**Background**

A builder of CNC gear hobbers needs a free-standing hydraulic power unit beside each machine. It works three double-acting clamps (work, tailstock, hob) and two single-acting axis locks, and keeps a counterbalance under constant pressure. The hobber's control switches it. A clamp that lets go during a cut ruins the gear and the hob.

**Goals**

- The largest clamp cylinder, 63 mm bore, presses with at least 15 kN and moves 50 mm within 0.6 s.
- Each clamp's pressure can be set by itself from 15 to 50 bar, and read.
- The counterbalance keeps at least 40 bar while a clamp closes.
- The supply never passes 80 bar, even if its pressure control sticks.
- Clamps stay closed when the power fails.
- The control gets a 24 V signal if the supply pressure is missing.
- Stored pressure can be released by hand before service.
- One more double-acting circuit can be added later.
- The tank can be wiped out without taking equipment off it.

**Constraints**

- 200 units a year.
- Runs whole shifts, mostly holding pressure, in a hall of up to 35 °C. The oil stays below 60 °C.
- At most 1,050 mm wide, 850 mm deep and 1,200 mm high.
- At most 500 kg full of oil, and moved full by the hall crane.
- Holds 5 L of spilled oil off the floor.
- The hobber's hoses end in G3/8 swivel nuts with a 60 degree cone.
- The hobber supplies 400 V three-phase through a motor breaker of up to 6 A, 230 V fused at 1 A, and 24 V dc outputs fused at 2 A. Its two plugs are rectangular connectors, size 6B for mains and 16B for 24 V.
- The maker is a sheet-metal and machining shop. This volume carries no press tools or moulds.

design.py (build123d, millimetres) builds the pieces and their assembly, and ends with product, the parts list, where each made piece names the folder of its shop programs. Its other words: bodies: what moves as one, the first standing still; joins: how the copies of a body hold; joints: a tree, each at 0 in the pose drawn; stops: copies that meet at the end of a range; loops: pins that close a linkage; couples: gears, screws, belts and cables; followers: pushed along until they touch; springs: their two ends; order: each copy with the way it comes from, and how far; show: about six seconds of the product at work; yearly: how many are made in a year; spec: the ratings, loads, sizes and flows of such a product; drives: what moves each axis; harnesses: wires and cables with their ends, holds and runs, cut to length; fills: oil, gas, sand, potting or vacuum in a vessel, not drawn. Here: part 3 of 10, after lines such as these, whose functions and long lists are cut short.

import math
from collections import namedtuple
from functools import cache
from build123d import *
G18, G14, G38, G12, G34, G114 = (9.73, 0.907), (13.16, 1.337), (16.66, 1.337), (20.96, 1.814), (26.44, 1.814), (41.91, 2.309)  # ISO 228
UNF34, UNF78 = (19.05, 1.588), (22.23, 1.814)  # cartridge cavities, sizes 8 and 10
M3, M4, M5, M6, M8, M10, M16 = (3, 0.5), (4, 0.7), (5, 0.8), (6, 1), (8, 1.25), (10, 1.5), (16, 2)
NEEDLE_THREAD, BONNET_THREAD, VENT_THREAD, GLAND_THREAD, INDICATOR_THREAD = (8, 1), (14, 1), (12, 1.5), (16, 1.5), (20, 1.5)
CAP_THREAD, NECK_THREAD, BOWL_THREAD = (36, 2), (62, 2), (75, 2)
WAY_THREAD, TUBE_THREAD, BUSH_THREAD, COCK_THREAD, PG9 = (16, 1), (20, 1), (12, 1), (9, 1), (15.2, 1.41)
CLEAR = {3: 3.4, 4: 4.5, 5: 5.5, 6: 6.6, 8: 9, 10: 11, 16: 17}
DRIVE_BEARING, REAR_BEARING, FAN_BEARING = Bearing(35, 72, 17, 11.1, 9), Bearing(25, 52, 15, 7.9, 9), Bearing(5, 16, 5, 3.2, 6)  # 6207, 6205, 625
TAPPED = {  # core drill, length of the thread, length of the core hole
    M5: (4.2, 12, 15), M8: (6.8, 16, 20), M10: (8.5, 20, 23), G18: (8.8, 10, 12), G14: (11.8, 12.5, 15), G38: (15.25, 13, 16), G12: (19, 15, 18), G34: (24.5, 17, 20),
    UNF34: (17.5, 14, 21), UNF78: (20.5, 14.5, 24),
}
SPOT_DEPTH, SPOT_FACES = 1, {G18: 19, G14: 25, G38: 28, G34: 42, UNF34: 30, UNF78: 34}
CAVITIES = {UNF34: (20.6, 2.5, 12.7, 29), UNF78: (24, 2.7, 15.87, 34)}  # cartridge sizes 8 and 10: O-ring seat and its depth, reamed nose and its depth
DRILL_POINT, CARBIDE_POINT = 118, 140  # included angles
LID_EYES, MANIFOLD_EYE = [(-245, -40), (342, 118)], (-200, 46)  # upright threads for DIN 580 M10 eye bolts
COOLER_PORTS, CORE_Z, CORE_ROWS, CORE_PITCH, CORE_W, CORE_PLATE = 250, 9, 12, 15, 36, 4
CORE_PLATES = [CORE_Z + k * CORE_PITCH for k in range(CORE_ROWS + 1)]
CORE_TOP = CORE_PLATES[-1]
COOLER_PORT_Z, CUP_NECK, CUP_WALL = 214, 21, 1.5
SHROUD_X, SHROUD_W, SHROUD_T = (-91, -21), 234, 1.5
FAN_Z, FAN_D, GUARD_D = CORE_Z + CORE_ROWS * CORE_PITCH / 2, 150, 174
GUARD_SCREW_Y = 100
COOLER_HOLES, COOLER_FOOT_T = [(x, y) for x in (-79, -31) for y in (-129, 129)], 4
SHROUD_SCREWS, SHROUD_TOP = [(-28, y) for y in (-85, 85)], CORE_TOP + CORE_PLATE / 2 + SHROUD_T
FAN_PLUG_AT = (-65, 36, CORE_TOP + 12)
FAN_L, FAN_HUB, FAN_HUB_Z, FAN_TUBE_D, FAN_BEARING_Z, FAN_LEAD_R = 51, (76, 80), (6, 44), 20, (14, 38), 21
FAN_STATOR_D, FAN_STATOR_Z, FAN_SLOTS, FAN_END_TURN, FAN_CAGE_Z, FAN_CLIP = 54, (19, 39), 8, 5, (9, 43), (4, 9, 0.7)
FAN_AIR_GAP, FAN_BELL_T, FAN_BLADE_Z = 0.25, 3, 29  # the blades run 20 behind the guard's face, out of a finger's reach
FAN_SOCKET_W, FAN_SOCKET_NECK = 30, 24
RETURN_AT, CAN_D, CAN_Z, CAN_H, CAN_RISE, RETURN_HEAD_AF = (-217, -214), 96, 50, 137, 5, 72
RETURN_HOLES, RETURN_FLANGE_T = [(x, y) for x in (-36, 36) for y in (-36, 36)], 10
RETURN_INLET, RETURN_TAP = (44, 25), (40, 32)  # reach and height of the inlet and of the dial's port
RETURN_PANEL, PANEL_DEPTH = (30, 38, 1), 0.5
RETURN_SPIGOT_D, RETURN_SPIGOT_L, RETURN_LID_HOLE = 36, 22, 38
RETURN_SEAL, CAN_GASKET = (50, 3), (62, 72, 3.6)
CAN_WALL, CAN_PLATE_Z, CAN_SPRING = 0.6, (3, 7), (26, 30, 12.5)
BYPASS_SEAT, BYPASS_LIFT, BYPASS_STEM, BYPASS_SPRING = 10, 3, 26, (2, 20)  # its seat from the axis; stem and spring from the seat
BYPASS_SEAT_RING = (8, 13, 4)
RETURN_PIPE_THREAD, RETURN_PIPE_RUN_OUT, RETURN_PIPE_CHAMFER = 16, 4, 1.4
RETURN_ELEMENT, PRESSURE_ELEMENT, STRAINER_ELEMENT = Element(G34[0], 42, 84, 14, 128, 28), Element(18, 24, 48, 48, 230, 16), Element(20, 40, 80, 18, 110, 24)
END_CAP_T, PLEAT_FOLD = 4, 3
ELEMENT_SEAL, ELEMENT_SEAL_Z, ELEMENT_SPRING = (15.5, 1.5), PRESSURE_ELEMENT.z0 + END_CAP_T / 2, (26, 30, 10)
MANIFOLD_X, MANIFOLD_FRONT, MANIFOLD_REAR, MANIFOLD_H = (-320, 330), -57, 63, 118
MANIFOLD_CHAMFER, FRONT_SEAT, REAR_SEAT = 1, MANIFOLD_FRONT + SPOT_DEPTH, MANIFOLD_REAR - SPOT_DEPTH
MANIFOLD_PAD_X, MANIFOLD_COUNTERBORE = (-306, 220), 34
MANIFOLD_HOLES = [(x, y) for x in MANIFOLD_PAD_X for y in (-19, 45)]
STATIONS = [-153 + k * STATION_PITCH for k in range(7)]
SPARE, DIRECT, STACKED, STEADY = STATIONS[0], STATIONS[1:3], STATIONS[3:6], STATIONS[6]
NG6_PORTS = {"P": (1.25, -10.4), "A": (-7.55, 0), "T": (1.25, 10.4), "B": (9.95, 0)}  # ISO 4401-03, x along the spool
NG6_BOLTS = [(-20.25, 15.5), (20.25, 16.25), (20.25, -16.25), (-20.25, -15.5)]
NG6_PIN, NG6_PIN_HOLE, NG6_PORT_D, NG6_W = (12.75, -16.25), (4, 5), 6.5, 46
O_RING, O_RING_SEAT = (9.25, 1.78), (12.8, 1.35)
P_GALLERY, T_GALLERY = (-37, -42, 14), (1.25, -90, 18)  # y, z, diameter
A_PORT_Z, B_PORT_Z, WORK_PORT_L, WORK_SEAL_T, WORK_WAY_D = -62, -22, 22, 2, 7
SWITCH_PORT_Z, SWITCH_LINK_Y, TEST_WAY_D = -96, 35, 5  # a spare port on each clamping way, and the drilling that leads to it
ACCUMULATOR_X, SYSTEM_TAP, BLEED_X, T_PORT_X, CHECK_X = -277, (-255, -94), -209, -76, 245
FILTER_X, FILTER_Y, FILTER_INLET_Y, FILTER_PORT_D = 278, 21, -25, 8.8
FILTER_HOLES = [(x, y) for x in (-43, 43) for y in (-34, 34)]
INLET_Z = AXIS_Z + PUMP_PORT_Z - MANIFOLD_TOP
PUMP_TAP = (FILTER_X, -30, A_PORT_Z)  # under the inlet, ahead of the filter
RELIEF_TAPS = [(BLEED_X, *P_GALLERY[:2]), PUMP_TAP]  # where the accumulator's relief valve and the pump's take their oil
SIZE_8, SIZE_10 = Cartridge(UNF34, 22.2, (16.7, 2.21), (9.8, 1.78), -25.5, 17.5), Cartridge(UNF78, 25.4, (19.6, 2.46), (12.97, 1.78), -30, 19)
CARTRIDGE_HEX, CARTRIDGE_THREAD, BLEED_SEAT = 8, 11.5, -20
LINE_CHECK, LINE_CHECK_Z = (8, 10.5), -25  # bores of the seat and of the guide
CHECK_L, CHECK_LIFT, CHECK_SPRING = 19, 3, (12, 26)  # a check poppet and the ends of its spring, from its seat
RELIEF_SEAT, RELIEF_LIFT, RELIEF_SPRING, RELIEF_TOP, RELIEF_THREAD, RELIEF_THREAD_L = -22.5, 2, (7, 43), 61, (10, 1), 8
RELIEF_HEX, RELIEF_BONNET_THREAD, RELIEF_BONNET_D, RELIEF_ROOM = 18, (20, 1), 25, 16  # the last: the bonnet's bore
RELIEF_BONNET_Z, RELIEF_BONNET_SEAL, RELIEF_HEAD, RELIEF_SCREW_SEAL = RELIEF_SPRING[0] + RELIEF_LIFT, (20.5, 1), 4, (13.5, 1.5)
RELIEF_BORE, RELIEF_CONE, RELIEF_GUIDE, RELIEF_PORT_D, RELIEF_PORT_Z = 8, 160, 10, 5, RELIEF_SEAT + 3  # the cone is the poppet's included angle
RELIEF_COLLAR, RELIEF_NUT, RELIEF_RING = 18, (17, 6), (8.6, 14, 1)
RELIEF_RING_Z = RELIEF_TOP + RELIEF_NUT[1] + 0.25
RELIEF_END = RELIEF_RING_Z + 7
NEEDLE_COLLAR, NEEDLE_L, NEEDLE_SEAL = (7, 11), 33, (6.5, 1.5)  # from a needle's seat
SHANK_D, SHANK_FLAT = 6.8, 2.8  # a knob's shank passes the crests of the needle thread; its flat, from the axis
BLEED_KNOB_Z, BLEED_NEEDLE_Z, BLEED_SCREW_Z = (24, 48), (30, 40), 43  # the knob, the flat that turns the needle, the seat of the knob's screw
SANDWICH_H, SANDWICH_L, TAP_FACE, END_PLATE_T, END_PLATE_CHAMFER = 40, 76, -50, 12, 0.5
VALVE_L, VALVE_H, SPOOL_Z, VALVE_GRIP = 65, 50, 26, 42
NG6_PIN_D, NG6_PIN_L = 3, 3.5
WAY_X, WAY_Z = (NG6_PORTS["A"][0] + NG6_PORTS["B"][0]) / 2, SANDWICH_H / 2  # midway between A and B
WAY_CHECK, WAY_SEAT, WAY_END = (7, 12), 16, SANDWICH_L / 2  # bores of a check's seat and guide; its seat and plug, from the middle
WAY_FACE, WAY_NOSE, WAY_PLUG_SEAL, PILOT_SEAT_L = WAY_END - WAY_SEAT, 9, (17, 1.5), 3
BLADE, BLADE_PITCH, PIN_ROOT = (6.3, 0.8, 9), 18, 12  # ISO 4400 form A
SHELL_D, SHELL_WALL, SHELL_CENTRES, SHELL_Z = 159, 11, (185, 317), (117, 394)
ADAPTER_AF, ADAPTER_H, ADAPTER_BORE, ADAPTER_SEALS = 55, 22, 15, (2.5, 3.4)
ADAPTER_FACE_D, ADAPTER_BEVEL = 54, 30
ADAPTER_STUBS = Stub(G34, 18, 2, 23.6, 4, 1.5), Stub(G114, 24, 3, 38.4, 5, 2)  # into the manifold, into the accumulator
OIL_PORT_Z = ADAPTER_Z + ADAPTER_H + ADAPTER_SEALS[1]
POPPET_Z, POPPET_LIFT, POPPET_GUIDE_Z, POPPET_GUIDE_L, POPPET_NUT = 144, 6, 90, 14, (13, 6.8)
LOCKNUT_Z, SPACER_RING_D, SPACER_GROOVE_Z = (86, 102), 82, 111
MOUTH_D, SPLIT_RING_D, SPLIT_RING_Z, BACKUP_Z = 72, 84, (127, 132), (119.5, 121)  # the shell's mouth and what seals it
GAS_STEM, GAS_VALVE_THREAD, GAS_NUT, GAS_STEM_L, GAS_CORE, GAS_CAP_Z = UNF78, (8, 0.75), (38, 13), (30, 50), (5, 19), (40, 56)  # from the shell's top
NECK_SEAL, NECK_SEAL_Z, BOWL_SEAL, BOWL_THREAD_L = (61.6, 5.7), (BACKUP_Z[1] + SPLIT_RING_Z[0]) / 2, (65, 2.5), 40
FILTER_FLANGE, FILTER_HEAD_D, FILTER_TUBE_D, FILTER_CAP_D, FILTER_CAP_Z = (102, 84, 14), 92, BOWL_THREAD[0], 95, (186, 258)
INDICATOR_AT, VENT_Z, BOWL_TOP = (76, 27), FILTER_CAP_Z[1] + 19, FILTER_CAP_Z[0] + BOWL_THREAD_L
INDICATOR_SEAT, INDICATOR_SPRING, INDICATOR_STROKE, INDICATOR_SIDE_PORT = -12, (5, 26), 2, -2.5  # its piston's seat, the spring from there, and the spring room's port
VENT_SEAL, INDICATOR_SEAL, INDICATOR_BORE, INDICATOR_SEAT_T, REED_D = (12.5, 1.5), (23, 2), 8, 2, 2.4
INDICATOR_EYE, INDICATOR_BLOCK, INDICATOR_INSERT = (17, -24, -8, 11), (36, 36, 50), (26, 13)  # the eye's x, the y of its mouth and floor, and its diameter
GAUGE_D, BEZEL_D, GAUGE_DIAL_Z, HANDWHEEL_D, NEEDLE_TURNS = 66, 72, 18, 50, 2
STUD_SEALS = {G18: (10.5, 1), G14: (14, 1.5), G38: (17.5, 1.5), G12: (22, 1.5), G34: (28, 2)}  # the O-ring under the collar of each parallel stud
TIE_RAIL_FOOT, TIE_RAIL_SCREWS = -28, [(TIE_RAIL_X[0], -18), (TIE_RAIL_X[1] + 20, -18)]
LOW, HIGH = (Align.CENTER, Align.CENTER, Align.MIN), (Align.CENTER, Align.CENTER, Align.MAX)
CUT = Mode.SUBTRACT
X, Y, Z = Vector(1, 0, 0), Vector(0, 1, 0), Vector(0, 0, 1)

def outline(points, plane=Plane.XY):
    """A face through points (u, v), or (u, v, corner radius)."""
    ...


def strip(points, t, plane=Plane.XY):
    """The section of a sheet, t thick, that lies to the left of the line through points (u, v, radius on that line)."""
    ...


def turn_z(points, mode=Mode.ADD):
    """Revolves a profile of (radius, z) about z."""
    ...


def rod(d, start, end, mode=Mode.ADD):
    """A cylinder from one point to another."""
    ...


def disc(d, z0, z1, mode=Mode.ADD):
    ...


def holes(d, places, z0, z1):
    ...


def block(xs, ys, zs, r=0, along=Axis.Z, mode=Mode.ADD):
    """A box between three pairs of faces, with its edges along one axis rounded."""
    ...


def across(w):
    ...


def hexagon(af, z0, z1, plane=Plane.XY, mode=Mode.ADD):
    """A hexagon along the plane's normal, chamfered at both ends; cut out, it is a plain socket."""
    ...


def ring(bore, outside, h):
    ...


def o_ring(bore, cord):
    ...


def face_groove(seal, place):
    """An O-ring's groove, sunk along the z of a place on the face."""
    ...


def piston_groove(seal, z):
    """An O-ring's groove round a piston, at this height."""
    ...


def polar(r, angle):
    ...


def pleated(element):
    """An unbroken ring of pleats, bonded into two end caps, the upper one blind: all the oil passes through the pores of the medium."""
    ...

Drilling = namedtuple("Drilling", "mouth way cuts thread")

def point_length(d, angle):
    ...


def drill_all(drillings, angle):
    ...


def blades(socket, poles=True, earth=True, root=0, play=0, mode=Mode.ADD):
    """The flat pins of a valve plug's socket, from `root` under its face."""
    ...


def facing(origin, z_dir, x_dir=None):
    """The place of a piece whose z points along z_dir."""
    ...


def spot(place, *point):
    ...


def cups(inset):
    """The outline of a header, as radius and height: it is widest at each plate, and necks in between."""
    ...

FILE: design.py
def make_cooler_core():
    """A brazed stack of hollow plates; the cups drawn at their ends make the two headers."""
    with BuildPart() as plate:
        with BuildSketch():
            SlotCenterToCenter(COOLER_PORTS, CORE_W, rotation=90)
        extrude(amount=CORE_PLATE / 2, both=True)
        fillet(plate.edges().filter_by(Axis.Z, reverse=True), 1.5)
    with BuildPart() as header:
        turn_z(cups(0))
        hexagon(36, CORE_TOP + CORE_PLATE / 2, COOLER_PORT_Z)
    with BuildPart() as oil:
        turn_z(cups(CUP_WALL))
        disc(G14[0], CORE_TOP, COOLER_PORT_Z)
    with BuildPart() as core:
        with Locations(*[(0, 0, z) for z in CORE_PLATES]):
            add(plate.part)
        with Locations(*[(0, y) for y in across(COOLER_PORTS)]):
            add(header.part)
            add(oil.part, mode=CUT)
        with Locations(*[(0, 0, z) for z in CORE_PLATES[1:-1]]):
            Box(24, COOLER_PORTS, 2, mode=CUT)
        for x, y in SHROUD_SCREWS:  # lugs for the shroud
            block((x - 7, 0), (y - 9, y + 9), [CORE_TOP + z for z in across(CORE_PLATE)], 3)
        holes(M5[0], SHROUD_SCREWS, CORE_TOP - CORE_PLATE, SHROUD_TOP)
    return core.part


def make_cooler_fin():
    """One folded strip between two plates."""
    h, pitch, t, folds = CORE_PITCH - CORE_PLATE, 8, 0.5, 25
    wave = [((k - folds / 2) * pitch + dy, (h - t) * (k % 2)) for k in range(folds + 1) for dy in (-1, 1)]
    with BuildPart() as fin:
        extrude(outline([*wave, *[(y, z + t) for y, z in reversed(wave)]], Plane.YZ), CORE_W / 2 - 2, both=True)
    return fin.part


def make_cooler_shroud():
    x0, x1 = SHROUD_X
    z0, z1, t = CORE_Z - CORE_PLATE / 2, CORE_TOP + CORE_PLATE / 2, SHROUD_T
    with BuildPart() as shroud:
        block(SHROUD_X, across(SHROUD_W), (z0 - t, z1 + t))
        fillet(shroud.edges().filter_by(Axis.Z).group_by(Axis.X)[0], 3)
        block((x0 + t, x1), across(SHROUD_W - 2 * t), (z0, z1), mode=CUT)
        for zs in ((z0 - t, z0), (z1, z1 + t)):  # lips over and under the core
            block((x1, CORE_W / 2), across(COOLER_PORTS - 50), zs)
        for x, y in COOLER_HOLES[1::2]:  # feet
            block((x - 9, x + 9), across(2 * y + 18), (0, COOLER_FOOT_T), 4)
            block((x - 9, x + 9), across(SHROUD_W - 10), (COOLER_FOOT_T, z0 - t))
        block(*[[c + w for w in across(FAN_SOCKET_NECK)] for c in FAN_PLUG_AT[:2]], (z1, z1 + t), 2, mode=CUT)
        holes(CLEAR[6], COOLER_HOLES, 0, COOLER_FOOT_T)
        holes(CLEAR[5], SHROUD_SCREWS, z1, SHROUD_TOP)
        rod(FAN_D, (x0, 0, FAN_Z), (x0 + t, 0, FAN_Z), CUT)
        for y in (-GUARD_SCREW_Y, GUARD_SCREW_Y):
            rod(9, (x0 + t, y, FAN_Z), (x0 + 7, y, FAN_Z))
            rod(M4[0], (x0, y, FAN_Z), (x0 + 7, y, FAN_Z), CUT)
    return shroud.part


def socket_holes(socket):
    """For the three pins and the plug's screw."""
    blades(socket, root=PIN_ROOT, mode=CUT)
    rod(M3[0], socket.position, spot(socket, 0, 0, -8), CUT)


def make_fan_socket():
    """Its neck snaps through the shroud; its face is z = 0."""
    foot = SHROUD_TOP - FAN_PLUG_AT[2]
    with BuildPart() as socket:
        block(*[across(FAN_SOCKET_W)] * 2, (foot, 0), 2)
        block(*[across(FAN_SOCKET_NECK)] * 2, (foot - SHROUD_T, foot), 2)
        socket_holes(Pos(0, 0, 0))
    return socket.part


def make_fan_frame():
    """Its axis is z, from the shroud's inside. Four struts carry the back plate and the bearing tube."""
    (front, rear), back = FAN_BEARING_Z, FAN_L - 5
    with BuildPart() as frame:
        disc(FAN_D + 20, 0, 4)
        disc(FAN_D + 4, 0, FAN_L)
        disc(FAN_D, 0, FAN_L, CUT)
        disc(FAN_HUB[1], back, FAN_L)
        with Locations((0, 0, back)), PolarLocations((FAN_D + FAN_HUB[1]) / 4, 4, 45):
            Box((FAN_D - FAN_HUB[1]) / 2 + 3, 6, FAN_L - back, align=LOW)
        disc(FAN_TUBE_D, front, back)
        for d, z0, z1 in ((FAN_BEARING.outside, front, front + FAN_BEARING.w), (FAN_BEARING.outside - 2, front, rear), (FAN_BEARING.outside, rear, FAN_L)):
            disc(d, z0, z1, CUT)
        holes(7, [(0, FAN_LEAD_R)], back, FAN_L)
    return frame.part


def fan_slots(mode):
    with BuildSketch(Plane.XY.offset(FAN_STATOR_Z[0])) as slots:
        with PolarLocations(FAN_LEAD_R + 0.5, FAN_SLOTS):
            Rectangle(7, 6)
    extrude(slots.sketch, FAN_STATOR_Z[1] - FAN_STATOR_Z[0], mode=mode)


def make_fan_stator():
    """Its slots open outward, to the rotor round it."""
    z0, z1 = FAN_STATOR_Z
    with BuildPart() as stator:
        add(Pos(0, 0, z0) * ring(FAN_TUBE_D, FAN_STATOR_D, z1 - z0))
        fan_slots(CUT)
        with Locations((0, 0, z0)), PolarLocations(FAN_STATOR_D / 2 - 1, FAN_SLOTS):
            Box(4, 1.5, z1 - z0, align=LOW, mode=CUT)
    return stator.part


def make_fan_winding():
    inner, outer = FAN_TUBE_D / 2 + 2, FAN_STATOR_D / 2 - 1
    with BuildPart() as winding:
        fan_slots(Mode.ADD)
        for z, way in zip(FAN_STATOR_Z, (-1, 1)):
            turn_z([(inner, z), (inner, z + way * FAN_END_TURN, 2), (outer, z + way * FAN_END_TURN, 2), (outer, z)])
    return winding.part


def make_fan_cage():
    """The cage rotor, pressed into the impeller's hub. One end ring is cast as a bell, which carries it on the shaft."""
    (z0, z1), shaft, bore, outside = FAN_CAGE_Z, FAN_BEARING.bore / 2, FAN_STATOR_D / 2 + FAN_AIR_GAP, FAN_HUB[0] / 2
    floor, boss, bearing = z0 + FAN_BELL_T, shaft + 1.5, FAN_BEARING_Z[0]
    with BuildPart() as cage:
        turn_z([(shaft, z0), (outside, z0), (outside, z1), (bore, z1), (bore, floor), (boss, floor), (boss, bearing), (shaft, bearing)])
    return cage.part


def make_fan_shaft():
    groove, (root, _, w) = FAN_BEARING_Z[1] + FAN_BEARING.w, FAN_CLIP
    with BuildPart() as shaft:
        disc(FAN_BEARING.bore, FAN_HUB_Z[0], groove)
        disc(root, groove, groove + w)
        disc(FAN_BEARING.bore, groove + w, groove + 2.5)
    return shaft.part


def make_fan_rotor():
    """The impeller: five blades on a cup."""
    (bore, hub), (z0, z1) = FAN_HUB, FAN_HUB_Z
    with BuildPart() as rotor:
        disc(hub, z0, z1)
        with Locations(*[Rot(0, 0, 72 * k) * Pos(47, 0, FAN_BLADE_Z) * Rot(38, 0, 0) for k in range(5)]):
            Box(52, 46, 1.6)
        disc(FAN_D - 4, z0, z1, Mode.INTERSECT)
        disc(bore, FAN_CAGE_Z[0], z1, CUT)
        disc(FAN_BEARING.bore, z0, z1, CUT)
    return rotor.part


def make_fan_guard():
    with BuildPart() as guard:
        for k in range(8):
            with Locations((0, 0, 3.6)):
                Torus(GUARD_D / 2 - 1 - 9.5 * k, 1)
        with GridLocations(1, 7, 1, 2):
            Box(2 * GUARD_SCREW_Y, 2, 3, align=LOW)
        eyes = [(-GUARD_SCREW_Y, 0), (GUARD_SCREW_Y, 0)]
        with Locations(*eyes):
            Cylinder(5.5, 3, align=LOW)
        disc(24, 0, 3)
        holes(CLEAR[4], eyes, 0, 3)
    return guard.part


# ---------------------------------------------------------------- filters

def rounded_boss(d, length, r):
    with BuildPart() as boss:
        Cylinder(d / 2, length)
        fillet(boss.edges().filter_by(GeomType.CIRCLE), r)
    return boss.part


def make_return_head():
    (reach, inlet_z), (tap, tap_z) = RETURN_INLET, RETURN_TAP
    with BuildPart() as head:
        block(across(88), across(88), (0, RETURN_FLANGE_T), 8)
        with BuildSketch(Plane.XY.offset(RETURN_FLANGE_T)):
            RegularPolygon(RETURN_HEAD_AF / 2, 6, major_radius=False, rotation=30)
        extrude(amount=CAN_Z - 6 - RETURN_FLANGE_T)
        flat = Vector(polar(RETURN_HEAD_AF / 2, 240))
        with BuildSketch(Plane(flat + Z * (CAN_Z - 6 + RETURN_FLANGE_T) / 2, x_dir=Z, z_dir=flat)):  # a sunk panel on the front flat
            RectangleRounded(*RETURN_PANEL)
        extrude(amount=-PANEL_DEPTH, mode=CUT)
        disc(84, CAN_Z - 6, CAN_Z)
        disc(G34[0], CAN_Z, CAN_Z + 14)
        disc(RETURN_SPIGOT_D, -RETURN_SPIGOT_L, 0)
        rod(40, (0, 0, inlet_z), (0, reach, inlet_z))
        with Locations((0, 0, tap_z)):
            add(Rot(0, 90, 0) * rounded_boss(27, 2 * tap, 2.5))
        rod(G34[0], (0, reach, inlet_z), (0, reach - 16, inlet_z), CUT)
        rod(18, (0, reach, inlet_z), (0, 14, inlet_z), CUT)
        holes(14, [(0, 22)], inlet_z, CAN_Z)
        disc(18, -RETURN_SPIGOT_L, CAN_Z + 14, CUT)
        disc(G34[0], -RETURN_SPIGOT_L, RETURN_PIPE_THREAD - RETURN_SPIGOT_L, CUT)
        for s in (-1, 1):  # a port for the dial on each side
            rod(G18[0], (s * tap, 0, tap_z), (s * (tap - 9), 0, tap_z), CUT)
            rod(3, (s * (tap - 7), 0, tap_z), (s * 2, 24, tap_z), CUT)
        for d, start, end in ((BYPASS_SEAT_RING[1], -6, BYPASS_SEAT), (8, 0, BYPASS_SPRING[1]), (4.1, 0, BYPASS_STEM + BYPASS_LIFT)):  # bypass, from the inlet to the outlet
            rod(d, (0, BYPASS_SEAT - start, inlet_z), (0, BYPASS_SEAT - end, inlet_z), CUT)
        face_groove(RETURN_SEAL, Pos(0, 0, 0))
        holes(CLEAR[6], RETURN_HOLES, 0, RETURN_FLANGE_T)
    return head.part


def make_return_head_plug():
    with BuildPart() as plug:
        disc(16, 0, 4)
        fillet(plug.edges().sort_by(Axis.Z)[-1], 1.5)
        disc(G18[0], -8, 0)
        hexagon(5, -1, 4, mode=CUT)
        face_groove(STUD_SEALS[G18], Pos(0, 0, 0))
    return plug.part


def make_bypass_seat():
    """Pressed in through the inlet, after the poppet."""
    return ring(*BYPASS_SEAT_RING)


def make_bypass_poppet():
    """A disc on its seat at z = 0; a flat vents the stem's guide."""
    with BuildPart() as poppet:
        disc(10, 0, BYPASS_SPRING[0])
        disc(4, 0, BYPASS_STEM)
        block((1.5, 2), across(4), (BYPASS_SPRING[0], BYPASS_STEM), mode=CUT)
    return poppet.part


def make_bypass_spring():
    return ring(5.4, 7.2, BYPASS_SPRING[1] - BYPASS_SPRING[0])


def make_return_can():
    """A drawn shell, seamed at its foot round the base plate."""
    r, t = CAN_D / 2, CAN_WALL
    with BuildPart() as can:
        revolve(strip([(r, CAN_PLATE_Z[1]), (r, CAN_H, 6), (8, CAN_H + CAN_RISE), (0, CAN_H + CAN_RISE)], t, Plane.XZ), Axis.Z)
        turn_z([(r - 3, 0, 1), (r + 1.2, 0, 1.5), (r + 1.2, CAN_PLATE_Z[1] - 1, 1), (r, CAN_PLATE_Z[1]), (r - t, CAN_PLATE_Z[1]), (r - t, CAN_PLATE_Z[0]), (r - 3, CAN_PLATE_Z[0])])
    return can.part

def make_return_can_plate():
    """The oil comes in by the ring of holes, and leaves by the thread."""
    with BuildPart() as plate:
        disc(CAN_D - 2 * CAN_WALL, *CAN_PLATE_Z)
        disc(32, CAN_PLATE_Z[0], RETURN_ELEMENT.z0)
        disc(G34[0], 0, RETURN_ELEMENT.z0, CUT)
        with PolarLocations(24, 8):
            Cylinder(4, CAN_PLATE_Z[1], align=LOW, mode=CUT)
    return plate.part


def make_return_can_gasket():
    return ring(*CAN_GASKET)


def make_return_element():
    return pleated(RETURN_ELEMENT)


def make_filter_housing():
    (l, w, t), r, (reach, z) = FILTER_FLANGE, FILTER_TUBE_D / 2, INDICATOR_AT
    with BuildPart() as housing:
        block(across(l), across(w), (0, t), 8)
        turn_z([(0, t), (FILTER_HEAD_D / 2, t), (FILTER_HEAD_D / 2, 77, 1), (FILTER_HEAD_D / 2 - 2, 77), (FILTER_HEAD_D / 2 - 2, 85, 3), (r, 85, 2), (r, BOWL_TOP), (0, BOWL_TOP)])
        rod(50, (0, 0, z), (reach, 0, z))
        disc(62, 40, BOWL_TOP, CUT)
        face_groove(BOWL_SEAL, facing(Z * BOWL_TOP, -Z))
        disc(30, 40, PRESSURE_ELEMENT.z0)  # the element's seat and spigot
        disc(PRESSURE_ELEMENT.bore, 40, PRESSURE_ELEMENT.z0 + END_CAP_T)
        piston_groove(ELEMENT_SEAL, ELEMENT_SEAL_Z)
        holes(FILTER_PORT_D, [(0, 0), (0, FILTER_INLET_Y)], 0, 52)
        rod(INDICATOR_THREAD[0], (reach, 0, z), (reach - 16, 0, z), CUT)
        rod(3, (reach - 15, 0, z), (0, FILTER_INLET_Y, z), CUT)  # the inlet's pressure to the indicator's nose, the outlet's to its side
        rod(2, (0, 0, t - 2), (reach + INDICATOR_SIDE_PORT, 0, t - 2), CUT)
        holes(2.5, [(reach + INDICATOR_SIDE_PORT, 0)], t - 4, z)
        holes(O_RING_SEAT[0], [(0, 0), (0, FILTER_INLET_Y)], 0, O_RING_SEAT[1])
        holes(CLEAR[8], FILTER_HOLES, 0, t)
    return housing.part


def make_filter_cap():
    (z0, z1), r = FILTER_CAP_Z, FILTER_CAP_D / 2
    with BuildPart() as cap:
        turn_z([(FILTER_TUBE_D / 2, z0), (r - 3, z0, 4), (r - 3, z0 + 10), (r, z0 + 12, 3), (r, z1 - 2, 5), (0, z1), (0, z0 + 54), (31, z0 + 54), (31, BOWL_TOP), (FILTER_TUBE_D / 2, BOWL_TOP)])
        hexagon(24, z1 - 3, VENT_Z)
        disc(VENT_THREAD[0], VENT_Z - 12, VENT_Z, CUT)
        disc(4, z0, VENT_Z, CUT)
    return cap.part


def make_filter_vent():
    with BuildPart() as vent:
        disc(VENT_THREAD[0], -10, 0)
        hexagon(17, 0, 9)
        turn_z([(0, 9), (6, 9), (6, 13), (9, 15), (9, 27, 3), (4, 32), (0, 32)])
        face_groove(VENT_SEAL, Pos(0, 0, 0))
    return vent.part


def make_filter_element():
    """A spring under the cap holds it on its sealed spigot. It needs no bypass: its core bears 120 bar, and the pump's relief valve lies ahead of it."""
    return pleated(PRESSURE_ELEMENT)


INDICATOR_SOCKET = facing((INDICATOR_BLOCK[0] / 2, INDICATOR_BLOCK[1] / 2, 0), Y, -Z)


def make_filter_indicator():
    """Differential pressure switch with a pop-up eye and a reset button."""
    (l, w, h), (x, reach, floor, eye) = INDICATOR_BLOCK, INDICATOR_EYE
    with BuildPart() as indicator:
        block((0, l), across(w), across(h), 3, Axis.X)
        rod(INDICATOR_THREAD[0], (0, 0, 0), (INDICATOR_SEAT - INDICATOR_SEAT_T, 0, 0))
        face_groove(INDICATOR_SEAL, facing((0, 0, 0), X))
        rod(26, (x, 0, 0), (x, reach, 0))
        rod(eye, (x, reach, 0), (x, floor, 0), CUT)
        rod(8, (l, 0, 0), (l - 6, 0, 0), CUT)
        with Locations(INDICATOR_SOCKET):
            Box(INDICATOR_INSERT[0], *INDICATOR_INSERT, align=HIGH, mode=CUT)
        rod(INDICATOR_BORE, (INDICATOR_SEAT - INDICATOR_SEAT_T, 0, 0), (INDICATOR_SEAT + INDICATOR_SPRING[1], 0, 0), CUT)
        holes(2.5, [(INDICATOR_SIDE_PORT, 0)], -INDICATOR_THREAD[0] / 2 - 1, 0)
    return indicator.part


def make_indicator_seat():
    return ring(4, INDICATOR_BORE, INDICATOR_SEAT_T)


def make_indicator_flag():
    """The eye, which shows red when the switch has tripped."""
    with BuildPart() as flag:
        turn_z([(0, 0), (INDICATOR_EYE[3] / 2, 0), (INDICATOR_EYE[3] / 2, 14, 2), (0, 14)])
    return flag.part


def make_indicator_button():
    with BuildPart() as button:
        turn_z([(0, -6), (4, -6), (4, 0), (8.5, 0), (8.5, 10, 3), (0, 10)])
    return button.part


def make_indicator_reed():
    """A reed switch between the roots of the socket's poles; the socket's face is z = 0."""
    z, end = REED_D / 2 - PIN_ROOT, (BLADE_PITCH - BLADE[1]) / 2
    with BuildPart() as reed:
        rod(REED_D, (0, -end, z), (0, end, z))
    return reed.part


def make_indicator_socket():
    with BuildPart() as socket:
        Box(INDICATOR_INSERT[0], *INDICATOR_INSERT, align=HIGH)
        socket_holes(Pos(0, 0, 0))
        block(across(REED_D), across(BLADE_PITCH - BLADE[1]), (-INDICATOR_INSERT[1], REED_D - PIN_ROOT), mode=CUT)
    return socket.part


def make_indicator_piston():
    """The drop across the element moves it; its magnetic stem trips the switch through the wall."""
    with BuildPart() as piston:
        disc(INDICATOR_BORE - 0.02, 0, INDICATOR_SPRING[0])
        disc(4, 0, INDICATOR_SPRING[1] - INDICATOR_STROKE)
    return piston.part


def make_indicator_spring():
    return ring(5.4, 7.4, INDICATOR_SPRING[1] - INDICATOR_SPRING[0])


# ---------------------------------------------------------------- accumulator

def adapter_end(stub):
    """One end's outline as (radius, reach from the hexagon's face): the bevel, a collar that centres the bonded seal, the relief and the thread."""
    r, root, thread_start = stub.thread[0] / 2, stub.relief_d / 2, stub.collar + stub.relief_w
    corner = ADAPTER_AF / math.sqrt(3) + 1
    return [(corner, (ADAPTER_FACE_D / 2 - corner) * math.tan(math.radians(ADAPTER_BEVEL))), (ADAPTER_FACE_D / 2, 0), (r, 0), (r, stub.collar), (root, stub.collar), (root, thread_start),
            (r, thread_start), (r, stub.length - stub.chamfer), (r - stub.chamfer, stub.length), (ADAPTER_BORE / 2, stub.length)]


def make_accumulator_adapter():
    """G3/4 below, G1 1/4 above; the hexagon stands on z = 0."""
    low, high = ADAPTER_STUBS
    with BuildPart() as adapter:
        with BuildSketch(Plane.XY.offset(-low.length)):
            RegularPolygon(ADAPTER_AF / 2, 6, major_radius=False)
        extrude(amount=low.length + ADAPTER_H + high.length)
        turn_z([*[(r, -z) for r, z in reversed(adapter_end(low))], *[(r, ADAPTER_H + z) for r, z in adapter_end(high)]], Mode.INTERSECT)
    return adapter.part


def make_adapter_seal():
    return ring(27, 34.9, ADAPTER_SEALS[0])


def make_port_seal():
    return ring(42.9, 52.4, ADAPTER_SEALS[1])


def capsule(d, z0, z1, mode=Mode.ADD):
    """A cylinder with round ends, whose middles lie at z0 and z1."""
    with BuildSketch(Plane.XZ) as half:
        with Locations((0, (z0 + z1) / 2)):
            SlotCenterToCenter(z1 - z0, d, rotation=90)
        split(bisect_by=Plane.YZ)
    revolve(half.sketch, Axis.Z, mode=mode)


def make_accumulator_shell():
    with BuildPart() as shell:
        capsule(SHELL_D, *SHELL_CENTRES)
        disc(SHELL_D + 2, *SHELL_Z, Mode.INTERSECT)
        capsule(SHELL_D - 2 * SHELL_WALL, *SHELL_CENTRES, CUT)
        disc(MOUTH_D, SHELL_Z[0], SHELL_CENTRES[0], CUT)
        disc(SPLIT_RING_D, SPLIT_RING_Z[0], SHELL_CENTRES[0], CUT)
        disc(GAS_STEM[0], SHELL_CENTRES[1], SHELL_Z[1], CUT)
    return shell.part


def make_accumulator_bladder():
    """As moulded, before the nitrogen stretches it down onto the poppet."""
    d, low = SHELL_D - 2 * SHELL_WALL, SHELL_CENTRES[0] + 40
    with BuildPart() as bladder:
        capsule(d, low, SHELL_CENTRES[1])
        capsule(d - 5, low, SHELL_CENTRES[1], CUT)
        disc(GAS_STEM[0], SHELL_CENTRES[1], SHELL_Z[1], CUT)
    return bladder.part


def make_accumulator_gas_valve():
    """The stem, bonded into the bladder; the shell's top is z = 0. The jam nut draws its flange against the rubber."""
    r, neck, (shoulder, top) = GAS_STEM[0] / 2, GAS_VALVE_THREAD[0] / 2, GAS_STEM_L
    with BuildPart() as valve:
        turn_z([(0, -16), (18, -16), (18, -13.5), (r, -11.9), (r, shoulder), (neck, shoulder), (neck, top), (0, top)])
        disc(3, -16, top, CUT)
        disc(GAS_CORE[0], top - GAS_CORE[1] - 1, top, CUT)
    return valve.part


def make_accumulator_valve_core():
    """Its pin is pressed to charge or to gauge the nitrogen."""
    (d, length), top = GAS_CORE, GAS_STEM_L[1] - 1
    with BuildPart() as core:
        turn_z([(0, top - length), (1.8, top - length), (1.8, top - 12), (d / 2, top - 10), (d / 2, top - 4), (0.6, top - 4), (0.6, top), (0, top)])
    return core.part


def make_accumulator_sealing_cap():
    with BuildPart() as cap:
        hexagon(13, *GAS_CAP_Z)
        disc(GAS_VALVE_THREAD[0], GAS_CAP_Z[0], GAS_STEM_L[1], CUT)
    return cap.part


def make_accumulator_guard():
    z = GAS_NUT[1]
    with BuildPart() as guard:
        hexagon(30, z, z + 19)
        turn_z([(0, z + 19), (16, z + 19), (16, z + 53, 8), (0, z + 58)])
        disc(GAS_STEM[0], z, GAS_CAP_Z[1] + 4, CUT)
    return guard.part


def make_accumulator_oil_port():
    """Its head passes the shell's mouth, and is drawn back onto the split ring."""
    z0, z1 = OIL_PORT_Z, POPPET_Z - POPPET_LIFT
    with BuildPart() as port:
        disc(NECK_THREAD[0], z0, z1)
        disc(MOUTH_D - 0.5, SPLIT_RING_Z[1], z1)
        disc(G114[0], z0, z0 + 22, CUT)
        disc(34, z0, POPPET_GUIDE_Z - POPPET_GUIDE_L, CUT)
        disc(34, POPPET_GUIDE_Z, z1, CUT)
        disc(M8[0] + 0.1, z0, z1, CUT)
        with PolarLocations(12.5, 6):
            Cylinder(3.5, z1, align=LOW, mode=CUT)
    return port.part


def make_accumulator_split_ring():
    """One half; the two fold together on their rubber ring to pass the mouth."""
    z0, z1 = SPLIT_RING_Z
    with BuildPart() as half:
        add(Pos(0, 0, z0) * ring(NECK_THREAD[0], SPLIT_RING_D, z1 - z0))
        split(bisect_by=Plane.YZ.offset(0.5))
    return half.part


def make_accumulator_rubber_ring():
    """Keeps the bladder out of the corner round the port's head."""
    r, z = MOUTH_D / 2 - 0.25, SPLIT_RING_Z[1]
    with BuildPart() as part:
        turn_z([(r, z), (r + 7, z), (r + 12, z + 4.5), (r, POPPET_Z - POPPET_LIFT)])
    return part.part


def make_accumulator_backup_ring():
    return ring(NECK_THREAD[0], MOUTH_D, BACKUP_Z[1] - BACKUP_Z[0])


def make_accumulator_spacer():
    with BuildPart() as spacer:
        disc(SPACER_RING_D, LOCKNUT_Z[1], SHELL_Z[0])
        chamfer(spacer.edges().sort_by(Axis.Z)[0], 1)
        with Locations(Z * SPACER_GROOVE_Z):
            Torus(SPACER_RING_D / 2, 0.5, mode=CUT)
        disc(MOUTH_D - 0.2, SHELL_Z[0], BACKUP_Z[0])
        disc(NECK_THREAD[0] + 0.2, LOCKNUT_Z[1], BACKUP_Z[0], CUT)
    return spacer.part


def make_accumulator_locknut():
    """Slotted, for a hook spanner."""
    z0, z1 = LOCKNUT_Z
    with BuildPart() as nut:
        disc(SPACER_RING_D + 1, z0, z1)
        chamfer(nut.edges().filter_by(GeomType.CIRCLE), 1.5)
        disc(NECK_THREAD[0], z0, z1, CUT)
        with Locations((0, 0, z0)), PolarLocations(SPACER_RING_D / 2, 4, 20):
            Box(6, 8, z1 - z0, align=LOW, mode=CUT)
    return nut.part


def make_accumulator_poppet():
    """The nut on its stem's end stops it when open."""
    r, foot = M8[0] / 2, POPPET_GUIDE_Z - POPPET_GUIDE_L - 9
    with BuildPart() as poppet:
        turn_z([(0, foot), (r, foot), (r, POPPET_Z), (22, POPPET_Z), (22, POPPET_Z + 3), (12, POPPET_Z + 7), (0, POPPET_Z + 7)])
    return poppet.part


def make_accumulator_spring():
    return ring(11, 14, POPPET_Z - POPPET_GUIDE_Z)


# ---------------------------------------------------------------- manifold

def station_spot(x, point):
    """Where a point of the NG6 pattern lies on the manifold: the spools run along y."""
    return x - point[1], point[0]


def port_cuts(thread, seat):
    """A tapped hole whose thread begins `seat` under the face: on a spot face, if that is more than 0. A cartridge's cavity has its O-ring seat and nose too."""
    core, thread_l, core_l = TAPPED[thread]
    cuts = [("drill", core, seat + core_l), ("tap", thread[0], seat + thread_l)]
    if seat:
        cuts.append(("counterbore", SPOT_FACES[thread], seat))
    if thread in CAVITIES:
        seal_d, seal_l, nose, nose_l = CAVITIES[thread]
        cuts += [("counterbore", seal_d, seat + seal_l), ("ream", nose, seat + nose_l)]
    return cuts


def manifold_drillings():
    """Every hole, and the mouths that are plugged."""
    (py, pz, pd), (ty, tz, td) = P_GALLERY, T_GALLERY
    (left, right), front, rear, bottom = MANIFOLD_X, MANIFOLD_FRONT, MANIFOLD_REAR, -MANIFOLD_H
    drillings, plugged = [], []

    def drill(mouth, way, *bores, thread=None, seat=0, more=()):
        cuts = [*(port_cuts(thread, seat) if thread else []), *[("drill", d, depth) for d, depth in bores], *more]
        drillings.append(Drilling(Vector(mouth), way, tuple(cuts), thread))

    def port(mouth, way, thread, *bores):
        drill(mouth, way, *bores, thread=thread, seat=SPOT_DEPTH)

    def plug(mouth, way, thread, *bores):
        drill(mouth, way, *bores, thread=thread)
        plugged.append((thread, facing(mouth, -way)))

    plug((left, py, pz), X, G38, (pd, CHECK_X - 20 - left), (8, CHECK_X - left))  # P gallery, from the check valve's side
    plug((left, ty, tz), X, G12, (td, FILTER_X + 5 - left))  # T gallery
    for x in STATIONS:
        for bolt in NG6_BOLTS:
            drill((*station_spot(x, bolt), 0), -Z, thread=M5)
        drill((*station_spot(x, NG6_PIN), 0), -Z, NG6_PIN_HOLE)
        for name, z in (("P", pz), ("T", tz), ("A", A_PORT_Z), ("B", B_PORT_Z)):
            drill((*station_spot(x, NG6_PORTS[name]), 0), -Z, (WORK_WAY_D if name == "T" else NG6_PORT_D, 1 - z))
        plug((station_spot(x, NG6_PORTS["P"])[0], rear, pz), -Y, G18, (8, rear - py))
        for name, z in (("A", A_PORT_Z), ("B", B_PORT_Z)):
            (plug if x == SPARE else port)((x, rear, z), -Y, G38, (WORK_WAY_D, rear - NG6_PORTS[name][0] + 2))
    for x in STACKED:  # each clamping way, behind its pilot check: a test point in front, and at the rear a plugged port for a pressure switch
        port((x, front, A_PORT_Z), Y, G14, (TEST_WAY_D, NG6_PORTS["A"][0] - front))
        plug((x, rear, SWITCH_PORT_Z), -Y, G18, (TEST_WAY_D, rear - SWITCH_LINK_Y + 1))
        plug((x, SWITCH_LINK_Y, bottom), Z, G18, (6, A_PORT_Z - bottom))
    port((ACCUMULATOR_X, 0, 0), -Z, G34, (ADAPTER_BORE, 6 - pz))
    plug((ACCUMULATOR_X, rear, pz), -Y, G18, (8, rear - py))
    port((SYSTEM_TAP[0], front, SYSTEM_TAP[1]), Y, G18, (4, py - front + 1))  # system gauge
    plug((SYSTEM_TAP[0], py, bottom), Z, G18, (6, pz - bottom))
    port((BLEED_X, front, tz), Y, UNF34, (8, ty - front))  # bleed valve: P at the side, T at the nose
    plug((BLEED_X, FRONT_SEAT + SIZE_8.side_port, bottom), Z, G18, (6, pz - bottom))
    for x, y, z in RELIEF_TAPS:  # relief valves: P at the nose, T at the side
        port((x, rear, z), -Y, UNF78, (8, rear - y))
        plug((x, REAR_SEAT - SIZE_10.side_port, bottom), Z, G18, (8.5, z - bottom))
        plug((x, rear, tz), -Y, G18, (8, rear - ty))
    plug((*PUMP_TAP[:2], bottom), Z, G18, (8.5, INLET_Z - bottom))
    plug((right, *PUMP_TAP[1:]), -X, G18, (6, right - FILTER_X))  # takes a test gauge, to set the pump
    port((T_PORT_X, front, tz), Y, G34, (17.5, ty - front))
    port((FILTER_X, front, INLET_Z), Y, G38, (10, FILTER_Y + FILTER_INLET_Y - front + 3))  # from the pump to the filter
    drill((FILTER_X, FILTER_Y + FILTER_INLET_Y, 0), -Z, (FILTER_PORT_D, 1 - INLET_Z))
    drill((FILTER_X, FILTER_Y, 0), -Z, (FILTER_PORT_D, 1 - pz))  # from the filter to the check valve's nose
    plug((right, FILTER_Y, pz), -X, G38, (11, right - CHECK_X + 3))
    port((CHECK_X, front, pz), Y, UNF78, (10, FILTER_Y - front + 1))
    for x, y in FILTER_HOLES:
        drill((FILTER_X + x, FILTER_Y + y, 0), -Z, thread=M8)
    drill((*MANIFOLD_EYE, 0), -Z, thread=M10)
    for x, z in TIE_RAIL_SCREWS:
        drill((x, rear, z), -Y, thread=M5)
    for x, y in MANIFOLD_HOLES:
        drill((x, y, 0), -Z, (CLEAR[8], MANIFOLD_H + 2), more=[("counterbore", 15, MANIFOLD_COUNTERBORE)])
    return drillings, plugged


MANIFOLD_DRILLINGS, MANIFOLD_PLUGS = manifold_drillings()


def make_manifold():
    with BuildPart() as manifold:
        block(MANIFOLD_X, (MANIFOLD_FRONT, MANIFOLD_REAR), (-MANIFOLD_H, 0))
        ends = manifold.edges().group_by(Axis.Z)
        chamfer(ends[0] + ends[-1], MANIFOLD_CHAMFER)
        chamfer(manifold.edges().filter_by(Axis.Z), MANIFOLD_CHAMFER)
        drill_all(MANIFOLD_DRILLINGS, DRILL_POINT)
    return manifold.part


def taper_plug(thread, length, key):
    with BuildPart() as plug:
        disc(thread[0], -length, 0)
        chamfer(plug.edges().filter_by(GeomType.CIRCLE), 0.6 * thread[1])
        hexagon(key, -length / 2, 0, mode=CUT)
    return plug.part


def make_small_plug():
    return taper_plug(G18, 8, 5)


def make_port_plug():
    return taper_plug(G38, 10, 8)


def make_gallery_plug():
    return taper_plug(G12, 10, 10)


def cartridge(size, height=CARTRIDGE_HEX):
    """The hexagon of a screw-in valve on z = 0, and what lies in its cavity: neck, thread, waist and grooved nose. Gives the nose's end."""
    _, seat_l, nose, nose_l = CAVITIES[size.thread]
    neck, major, waist, land, root = size.neck_seal[0] / 2, size.thread[0] / 2, nose / 2 - 1, nose / 2 - 0.02, size.nose_seal[0] / 2
    end, (low, high) = 1 - nose_l, [size.nose_seal_z + z for z in across(2.4)]
    hexagon(size.af, 0, height)
    turn_z([(0, 0), (neck, 0), (neck, -seat_l), (major, -seat_l), (major, -CARTRIDGE_THREAD), (waist, -CARTRIDGE_THREAD), (waist, end + 6), (land, end + 5),
            (land, high), (root, high), (root, low), (land, low), (land, end + 0.5), (land - 0.3, end), (0, end)])
    return end


def make_neck_seal(size):
    return o_ring(*size.neck_seal)


def make_nose_seal(size):
    return o_ring(*size.nose_seal)


def check_poppet(seat, guide, neck=5):
    """Its cone shuts the seat at z = 0; the fluted skirt runs in the guide and holds the spring."""
    r, skirt, floor = seat / 2, guide / 2 - 0.02, CHECK_SPRING[0]
    turn_z([(0, -1.5), (r - 1.5, -1.5), (r + 0.5, 0.5), (r + 0.5, 1.5), (neck / 2, 3), (neck / 2, floor - 2), (skirt, floor - 2), (skirt, CHECK_L), (4, CHECK_L), (4, floor), (0, floor)])
    with PolarLocations(skirt, 3):
        Box(1.2, 2, CHECK_L, align=LOW, mode=CUT)


def check_room(guide, seat, way):
    """The guide, which ends where the poppet is lifted, and the spring's pocket."""
    rod(guide, seat, seat + way * (CHECK_L + CHECK_LIFT), CUT)
    rod(8, seat, seat + way * CHECK_SPRING[1], CUT)


def make_check_spring():
    """Wire 0.8, 8 active coils, 17 free, 8 solid, 1.8 N/mm."""
    return ring(5.8, 7.4, CHECK_SPRING[1] - CHECK_SPRING[0])


def make_check_valve_body():
    """Free from the nose to the side."""
    guide = LINE_CHECK[1]
    with BuildPart() as body:
        disc(guide, cartridge(SIZE_10), LINE_CHECK_Z, CUT)
        check_room(guide, Z * LINE_CHECK_Z, Z)
        for way in (X, Y):
            rod(5.5, Z * (LINE_CHECK_Z + 4.5) - way * 10, Z * (LINE_CHECK_Z + 4.5) + way * 10, CUT)
    return body.part


def make_check_valve_seat():
    """Pressed into the nose, after the poppet."""
    with BuildPart() as seat:
        disc(LINE_CHECK[1], 1 - CAVITIES[SIZE_10.thread][3], LINE_CHECK_Z)
        disc(LINE_CHECK[0], -CAVITIES[SIZE_10.thread][3], 0, CUT)
    return seat.part


def make_check_valve_poppet():
    with BuildPart() as poppet:
        check_poppet(*LINE_CHECK)
    return poppet.part


def make_relief_valve_body():
    """Direct acting, from the nose to the side. It opens at 65 bar, and passes the pump's 20 L/min at 67."""
    with BuildPart() as body:
        disc(RELIEF_BORE, cartridge(SIZE_10, RELIEF_HEX), RELIEF_SEAT, CUT)
        disc(RELIEF_GUIDE, RELIEF_SEAT, RELIEF_HEX, CUT)
        disc(RELIEF_COLLAR + 0.4, RELIEF_SPRING[0] - 3, RELIEF_HEX, CUT)
        disc(RELIEF_BONNET_THREAD[0], RELIEF_BONNET_Z, RELIEF_HEX, CUT)
        for way in (X, Y):
            rod(RELIEF_PORT_D, Z * RELIEF_PORT_Z - way * RELIEF_GUIDE, Z * RELIEF_PORT_Z + way * RELIEF_GUIDE, CUT)
    return body.part


def make_relief_valve_bonnet():
    """Holds the spring, and its nose ends the poppet's lift. The screw goes in from below, and so can't be turned right out."""
    roof = RELIEF_TOP - RELIEF_THREAD_L
    with BuildPart() as bonnet:
        disc(RELIEF_BONNET_THREAD[0], RELIEF_BONNET_Z, RELIEF_HEX)
        disc(RELIEF_BONNET_D, RELIEF_HEX, roof)
        hexagon(22, roof, RELIEF_TOP)
        disc(RELIEF_ROOM, 0, roof, CUT)
        disc(RELIEF_THREAD[0], 0, RELIEF_TOP, CUT)
        face_groove(RELIEF_BONNET_SEAL, Pos(0, 0, RELIEF_HEX))
    return bonnet.part


def make_relief_valve_poppet():
    """Its blunt cone sends the jet out sideways, so that the flow hardly draws it shut."""
    z, collar, head, guide, rim = RELIEF_SEAT, RELIEF_SPRING[0], RELIEF_BORE / 2 + 0.3, RELIEF_GUIDE / 2 - 0.02, RELIEF_COLLAR / 2
    tip = z - point_length(RELIEF_BORE, RELIEF_CONE)
    with BuildPart() as poppet:
        turn_z([(0, tip), (head, tip + point_length(2 * head, RELIEF_CONE)), (head, z + 1), (2.5, z + 3), (2.5, z + 8), (guide, z + 8), (guide, collar - 2), (rim, collar - 2), (rim, collar),
                (4.5, collar), (4.5, collar + 4), (0, collar + 4)])
        block((guide - 0.6, guide + 1), across(6), (z + 8, collar - 2), mode=CUT)  # a flat vents the spring's room
    return poppet.part


def make_relief_valve_spring():
    """Wire 2.5, 10 active coils, 52 free, 30 solid, 20.4 N/mm: 4 bar a turn of the screw."""
    return ring(10, 15, RELIEF_SPRING[1] - RELIEF_SPRING[0])


def make_relief_valve_screw():
    """Bears on the spring alone. The ring in its groove meets the locknut after a quarter turn inward, at 66 bar."""
    z, end, (groove, outside, t) = RELIEF_SPRING[1], RELIEF_END, RELIEF_RING
    with BuildPart() as screw:
        disc(RELIEF_ROOM - 0.1, z, z + RELIEF_HEAD)
        piston_groove(RELIEF_SCREW_SEAL, z + RELIEF_HEAD / 2)
        disc(RELIEF_THREAD[0], z + RELIEF_HEAD, end)
        add(Pos(0, 0, RELIEF_RING_Z) * ring(groove, outside, t), mode=CUT)
        hexagon(5, end - 5, end, mode=CUT)
    return screw.part


def make_relief_valve_locknut():
    return nut(RELIEF_THREAD[0], *RELIEF_NUT)


def needle(seat, size):
    """A needle whose cone shuts a hole of 3 at z = seat, with a collar and its thread."""
    (low, high), r, end = [seat + z for z in NEEDLE_COLLAR], size[0] / 2, seat + NEEDLE_L
    turn_z([(0, seat - 1.5), (0.75, seat - 1.5), (3, seat + 3), (3, low), (r + 0.45, low), (r + 0.45, high), (r, high), (r, end), (0, end)])


def needle_stop(seat):
    """Where the collar meets the end of its room."""
    return seat + NEEDLE_COLLAR[1] + NEEDLE_TURNS * NEEDLE_THREAD[1]


def make_bleed_valve_body():
    with BuildPart() as body:
        disc(3, cartridge(SIZE_8), BLEED_SEAT, CUT)
        disc(9, BLEED_SEAT, CARTRIDGE_HEX, CUT)
        disc(BUSH_THREAD[0], needle_stop(BLEED_SEAT), CARTRIDGE_HEX, CUT)
        rod(4, (-8, 0, -16), (8, 0, -16), CUT)
    return body.part


def make_bleed_valve_bush():
    """Carries the needle's thread, and keeps the needle in."""
    with BuildPart() as bush:
        disc(BUSH_THREAD[0], needle_stop(BLEED_SEAT), CARTRIDGE_HEX)
        hexagon(14, CARTRIDGE_HEX, CARTRIDGE_HEX + 3)
        disc(NEEDLE_THREAD[0], BLEED_SEAT, CARTRIDGE_HEX + 3, CUT)
    return bush.part


def make_bleed_valve_needle():
    flat, top = BLEED_NEEDLE_Z
    with BuildPart() as part:
        needle(BLEED_SEAT, NEEDLE_THREAD)
        piston_groove(NEEDLE_SEAL, BLEED_SEAT + sum(NEEDLE_COLLAR) / 2)
        disc(SHANK_D, BLEED_SEAT + NEEDLE_L, top)
        block((SHANK_FLAT, SHANK_D), across(SHANK_D), BLEED_NEEDLE_Z, mode=CUT)
        disc(M4[0], flat, top, CUT)
    return part.part


def make_bleed_valve_knob():
    foot, top = BLEED_KNOB_Z
    with BuildPart() as knob:
        turn_z([(0, foot), (10, foot), (10, foot + 10), (20, foot + 12), (20, top, 2), (0, top)])
        disc(SHANK_D, foot, BLEED_NEEDLE_Z[1], CUT)
        block((SHANK_FLAT, SHANK_D), across(SHANK_D), BLEED_NEEDLE_Z)
        disc(CLEAR[4], BLEED_NEEDLE_Z[1], top, CUT)
        disc(8, BLEED_SCREW_Z, top, CUT)
    return knob.part


# ---------------------------------------------------------------- valves: NG6 faces, the spool along x

def ng6_face(h):
    """Screw holes and O-ring seats."""
    holes(CLEAR[5], NG6_BOLTS, 0, h)
    holes(O_RING_SEAT[0], NG6_PORTS.values(), 0, O_RING_SEAT[1])


def ng6_pin():
    """Lets a valve or plate onto its face one way round only."""
    rod(NG6_PIN_D, (*NG6_PIN, 0), (*NG6_PIN, -NG6_PIN_L))


def sandwich(xs, through):
    """A plate with a valve's face below and a subplate's above; the ports named pass straight through."""
    block(xs, across(NG6_W), (0, SANDWICH_H), 2)
    ng6_face(SANDWICH_H)
    ng6_pin()
    holes(NG6_PIN_HOLE[0], [NG6_PIN], SANDWICH_H - NG6_PIN_HOLE[1], SANDWICH_H)
    holes(NG6_PORT_D, [NG6_PORTS[name] for name in through], 0, SANDWICH_H)


def make_blanking_plate():
    """Shuts the spare station."""
    with BuildPart() as plate:
        Box(VALVE_L, NG6_W, END_PLATE_T, align=LOW)
        ends = plate.edges().group_by(Axis.Z)
        chamfer(ends[0] + ends[-1], END_PLATE_CHAMFER)
        ng6_face(END_PLATE_T)
    return plate.part


def make_crossover_plate():
    """Joins P to A and B to T."""
    with BuildPart() as plate:
        Box(VALVE_L, NG6_W, END_PLATE_T, align=LOW)
        ng6_face(END_PLATE_T)
        ng6_pin()
        holes(NG6_PORT_D, NG6_PORTS.values(), 0, 9.5)
        for a, b in ("PA", "BT"):
            rod(5, (*NG6_PORTS[a], 6), (*NG6_PORTS[b], 6), CUT)
    return plate.part


def way_spot(s, reach):
    """On the bore through a sandwich's ways A (s = -1) and B (s = 1)."""
    return Vector(WAY_X + s * reach, 0, WAY_Z)


def checked_ways():
    """A sandwich whose ways A and B each run down through a check, behind a plug in its end."""
    seat, guide = WAY_CHECK
    sandwich((WAY_X - WAY_END, WAY_X + WAY_END), "PT")
    for s, name in ((-1, "A"), (1, "B")):
        port = NG6_PORTS[name]
        holes(NG6_PORT_D, [port], WAY_Z, SANDWICH_H)
        rod(seat, way_spot(s, 4), way_spot(s, WAY_SEAT), CUT)
        rod(guide, way_spot(s, WAY_SEAT), way_spot(s, WAY_END), CUT)
        rod(WAY_THREAD[0], way_spot(s, WAY_END - WAY_NOSE), way_spot(s, WAY_END), CUT)
        rod(5.5, way_spot(s, WAY_SEAT + 6) - Z * 4, (*port, 5), CUT)
        holes(NG6_PORT_D, [port], 0, 7.5)


def way_plug(af, length):
    """Guides a check's poppet and holds its spring; the seat is z = 0."""
    hexagon(af, WAY_FACE, WAY_FACE + length)
    disc(WAY_THREAD[0], WAY_FACE - WAY_NOSE, WAY_FACE)
    face_groove(WAY_PLUG_SEAL, Pos(0, 0, WAY_FACE))
    check_room(WAY_CHECK[1], Vector(0, 0, 0), Z)
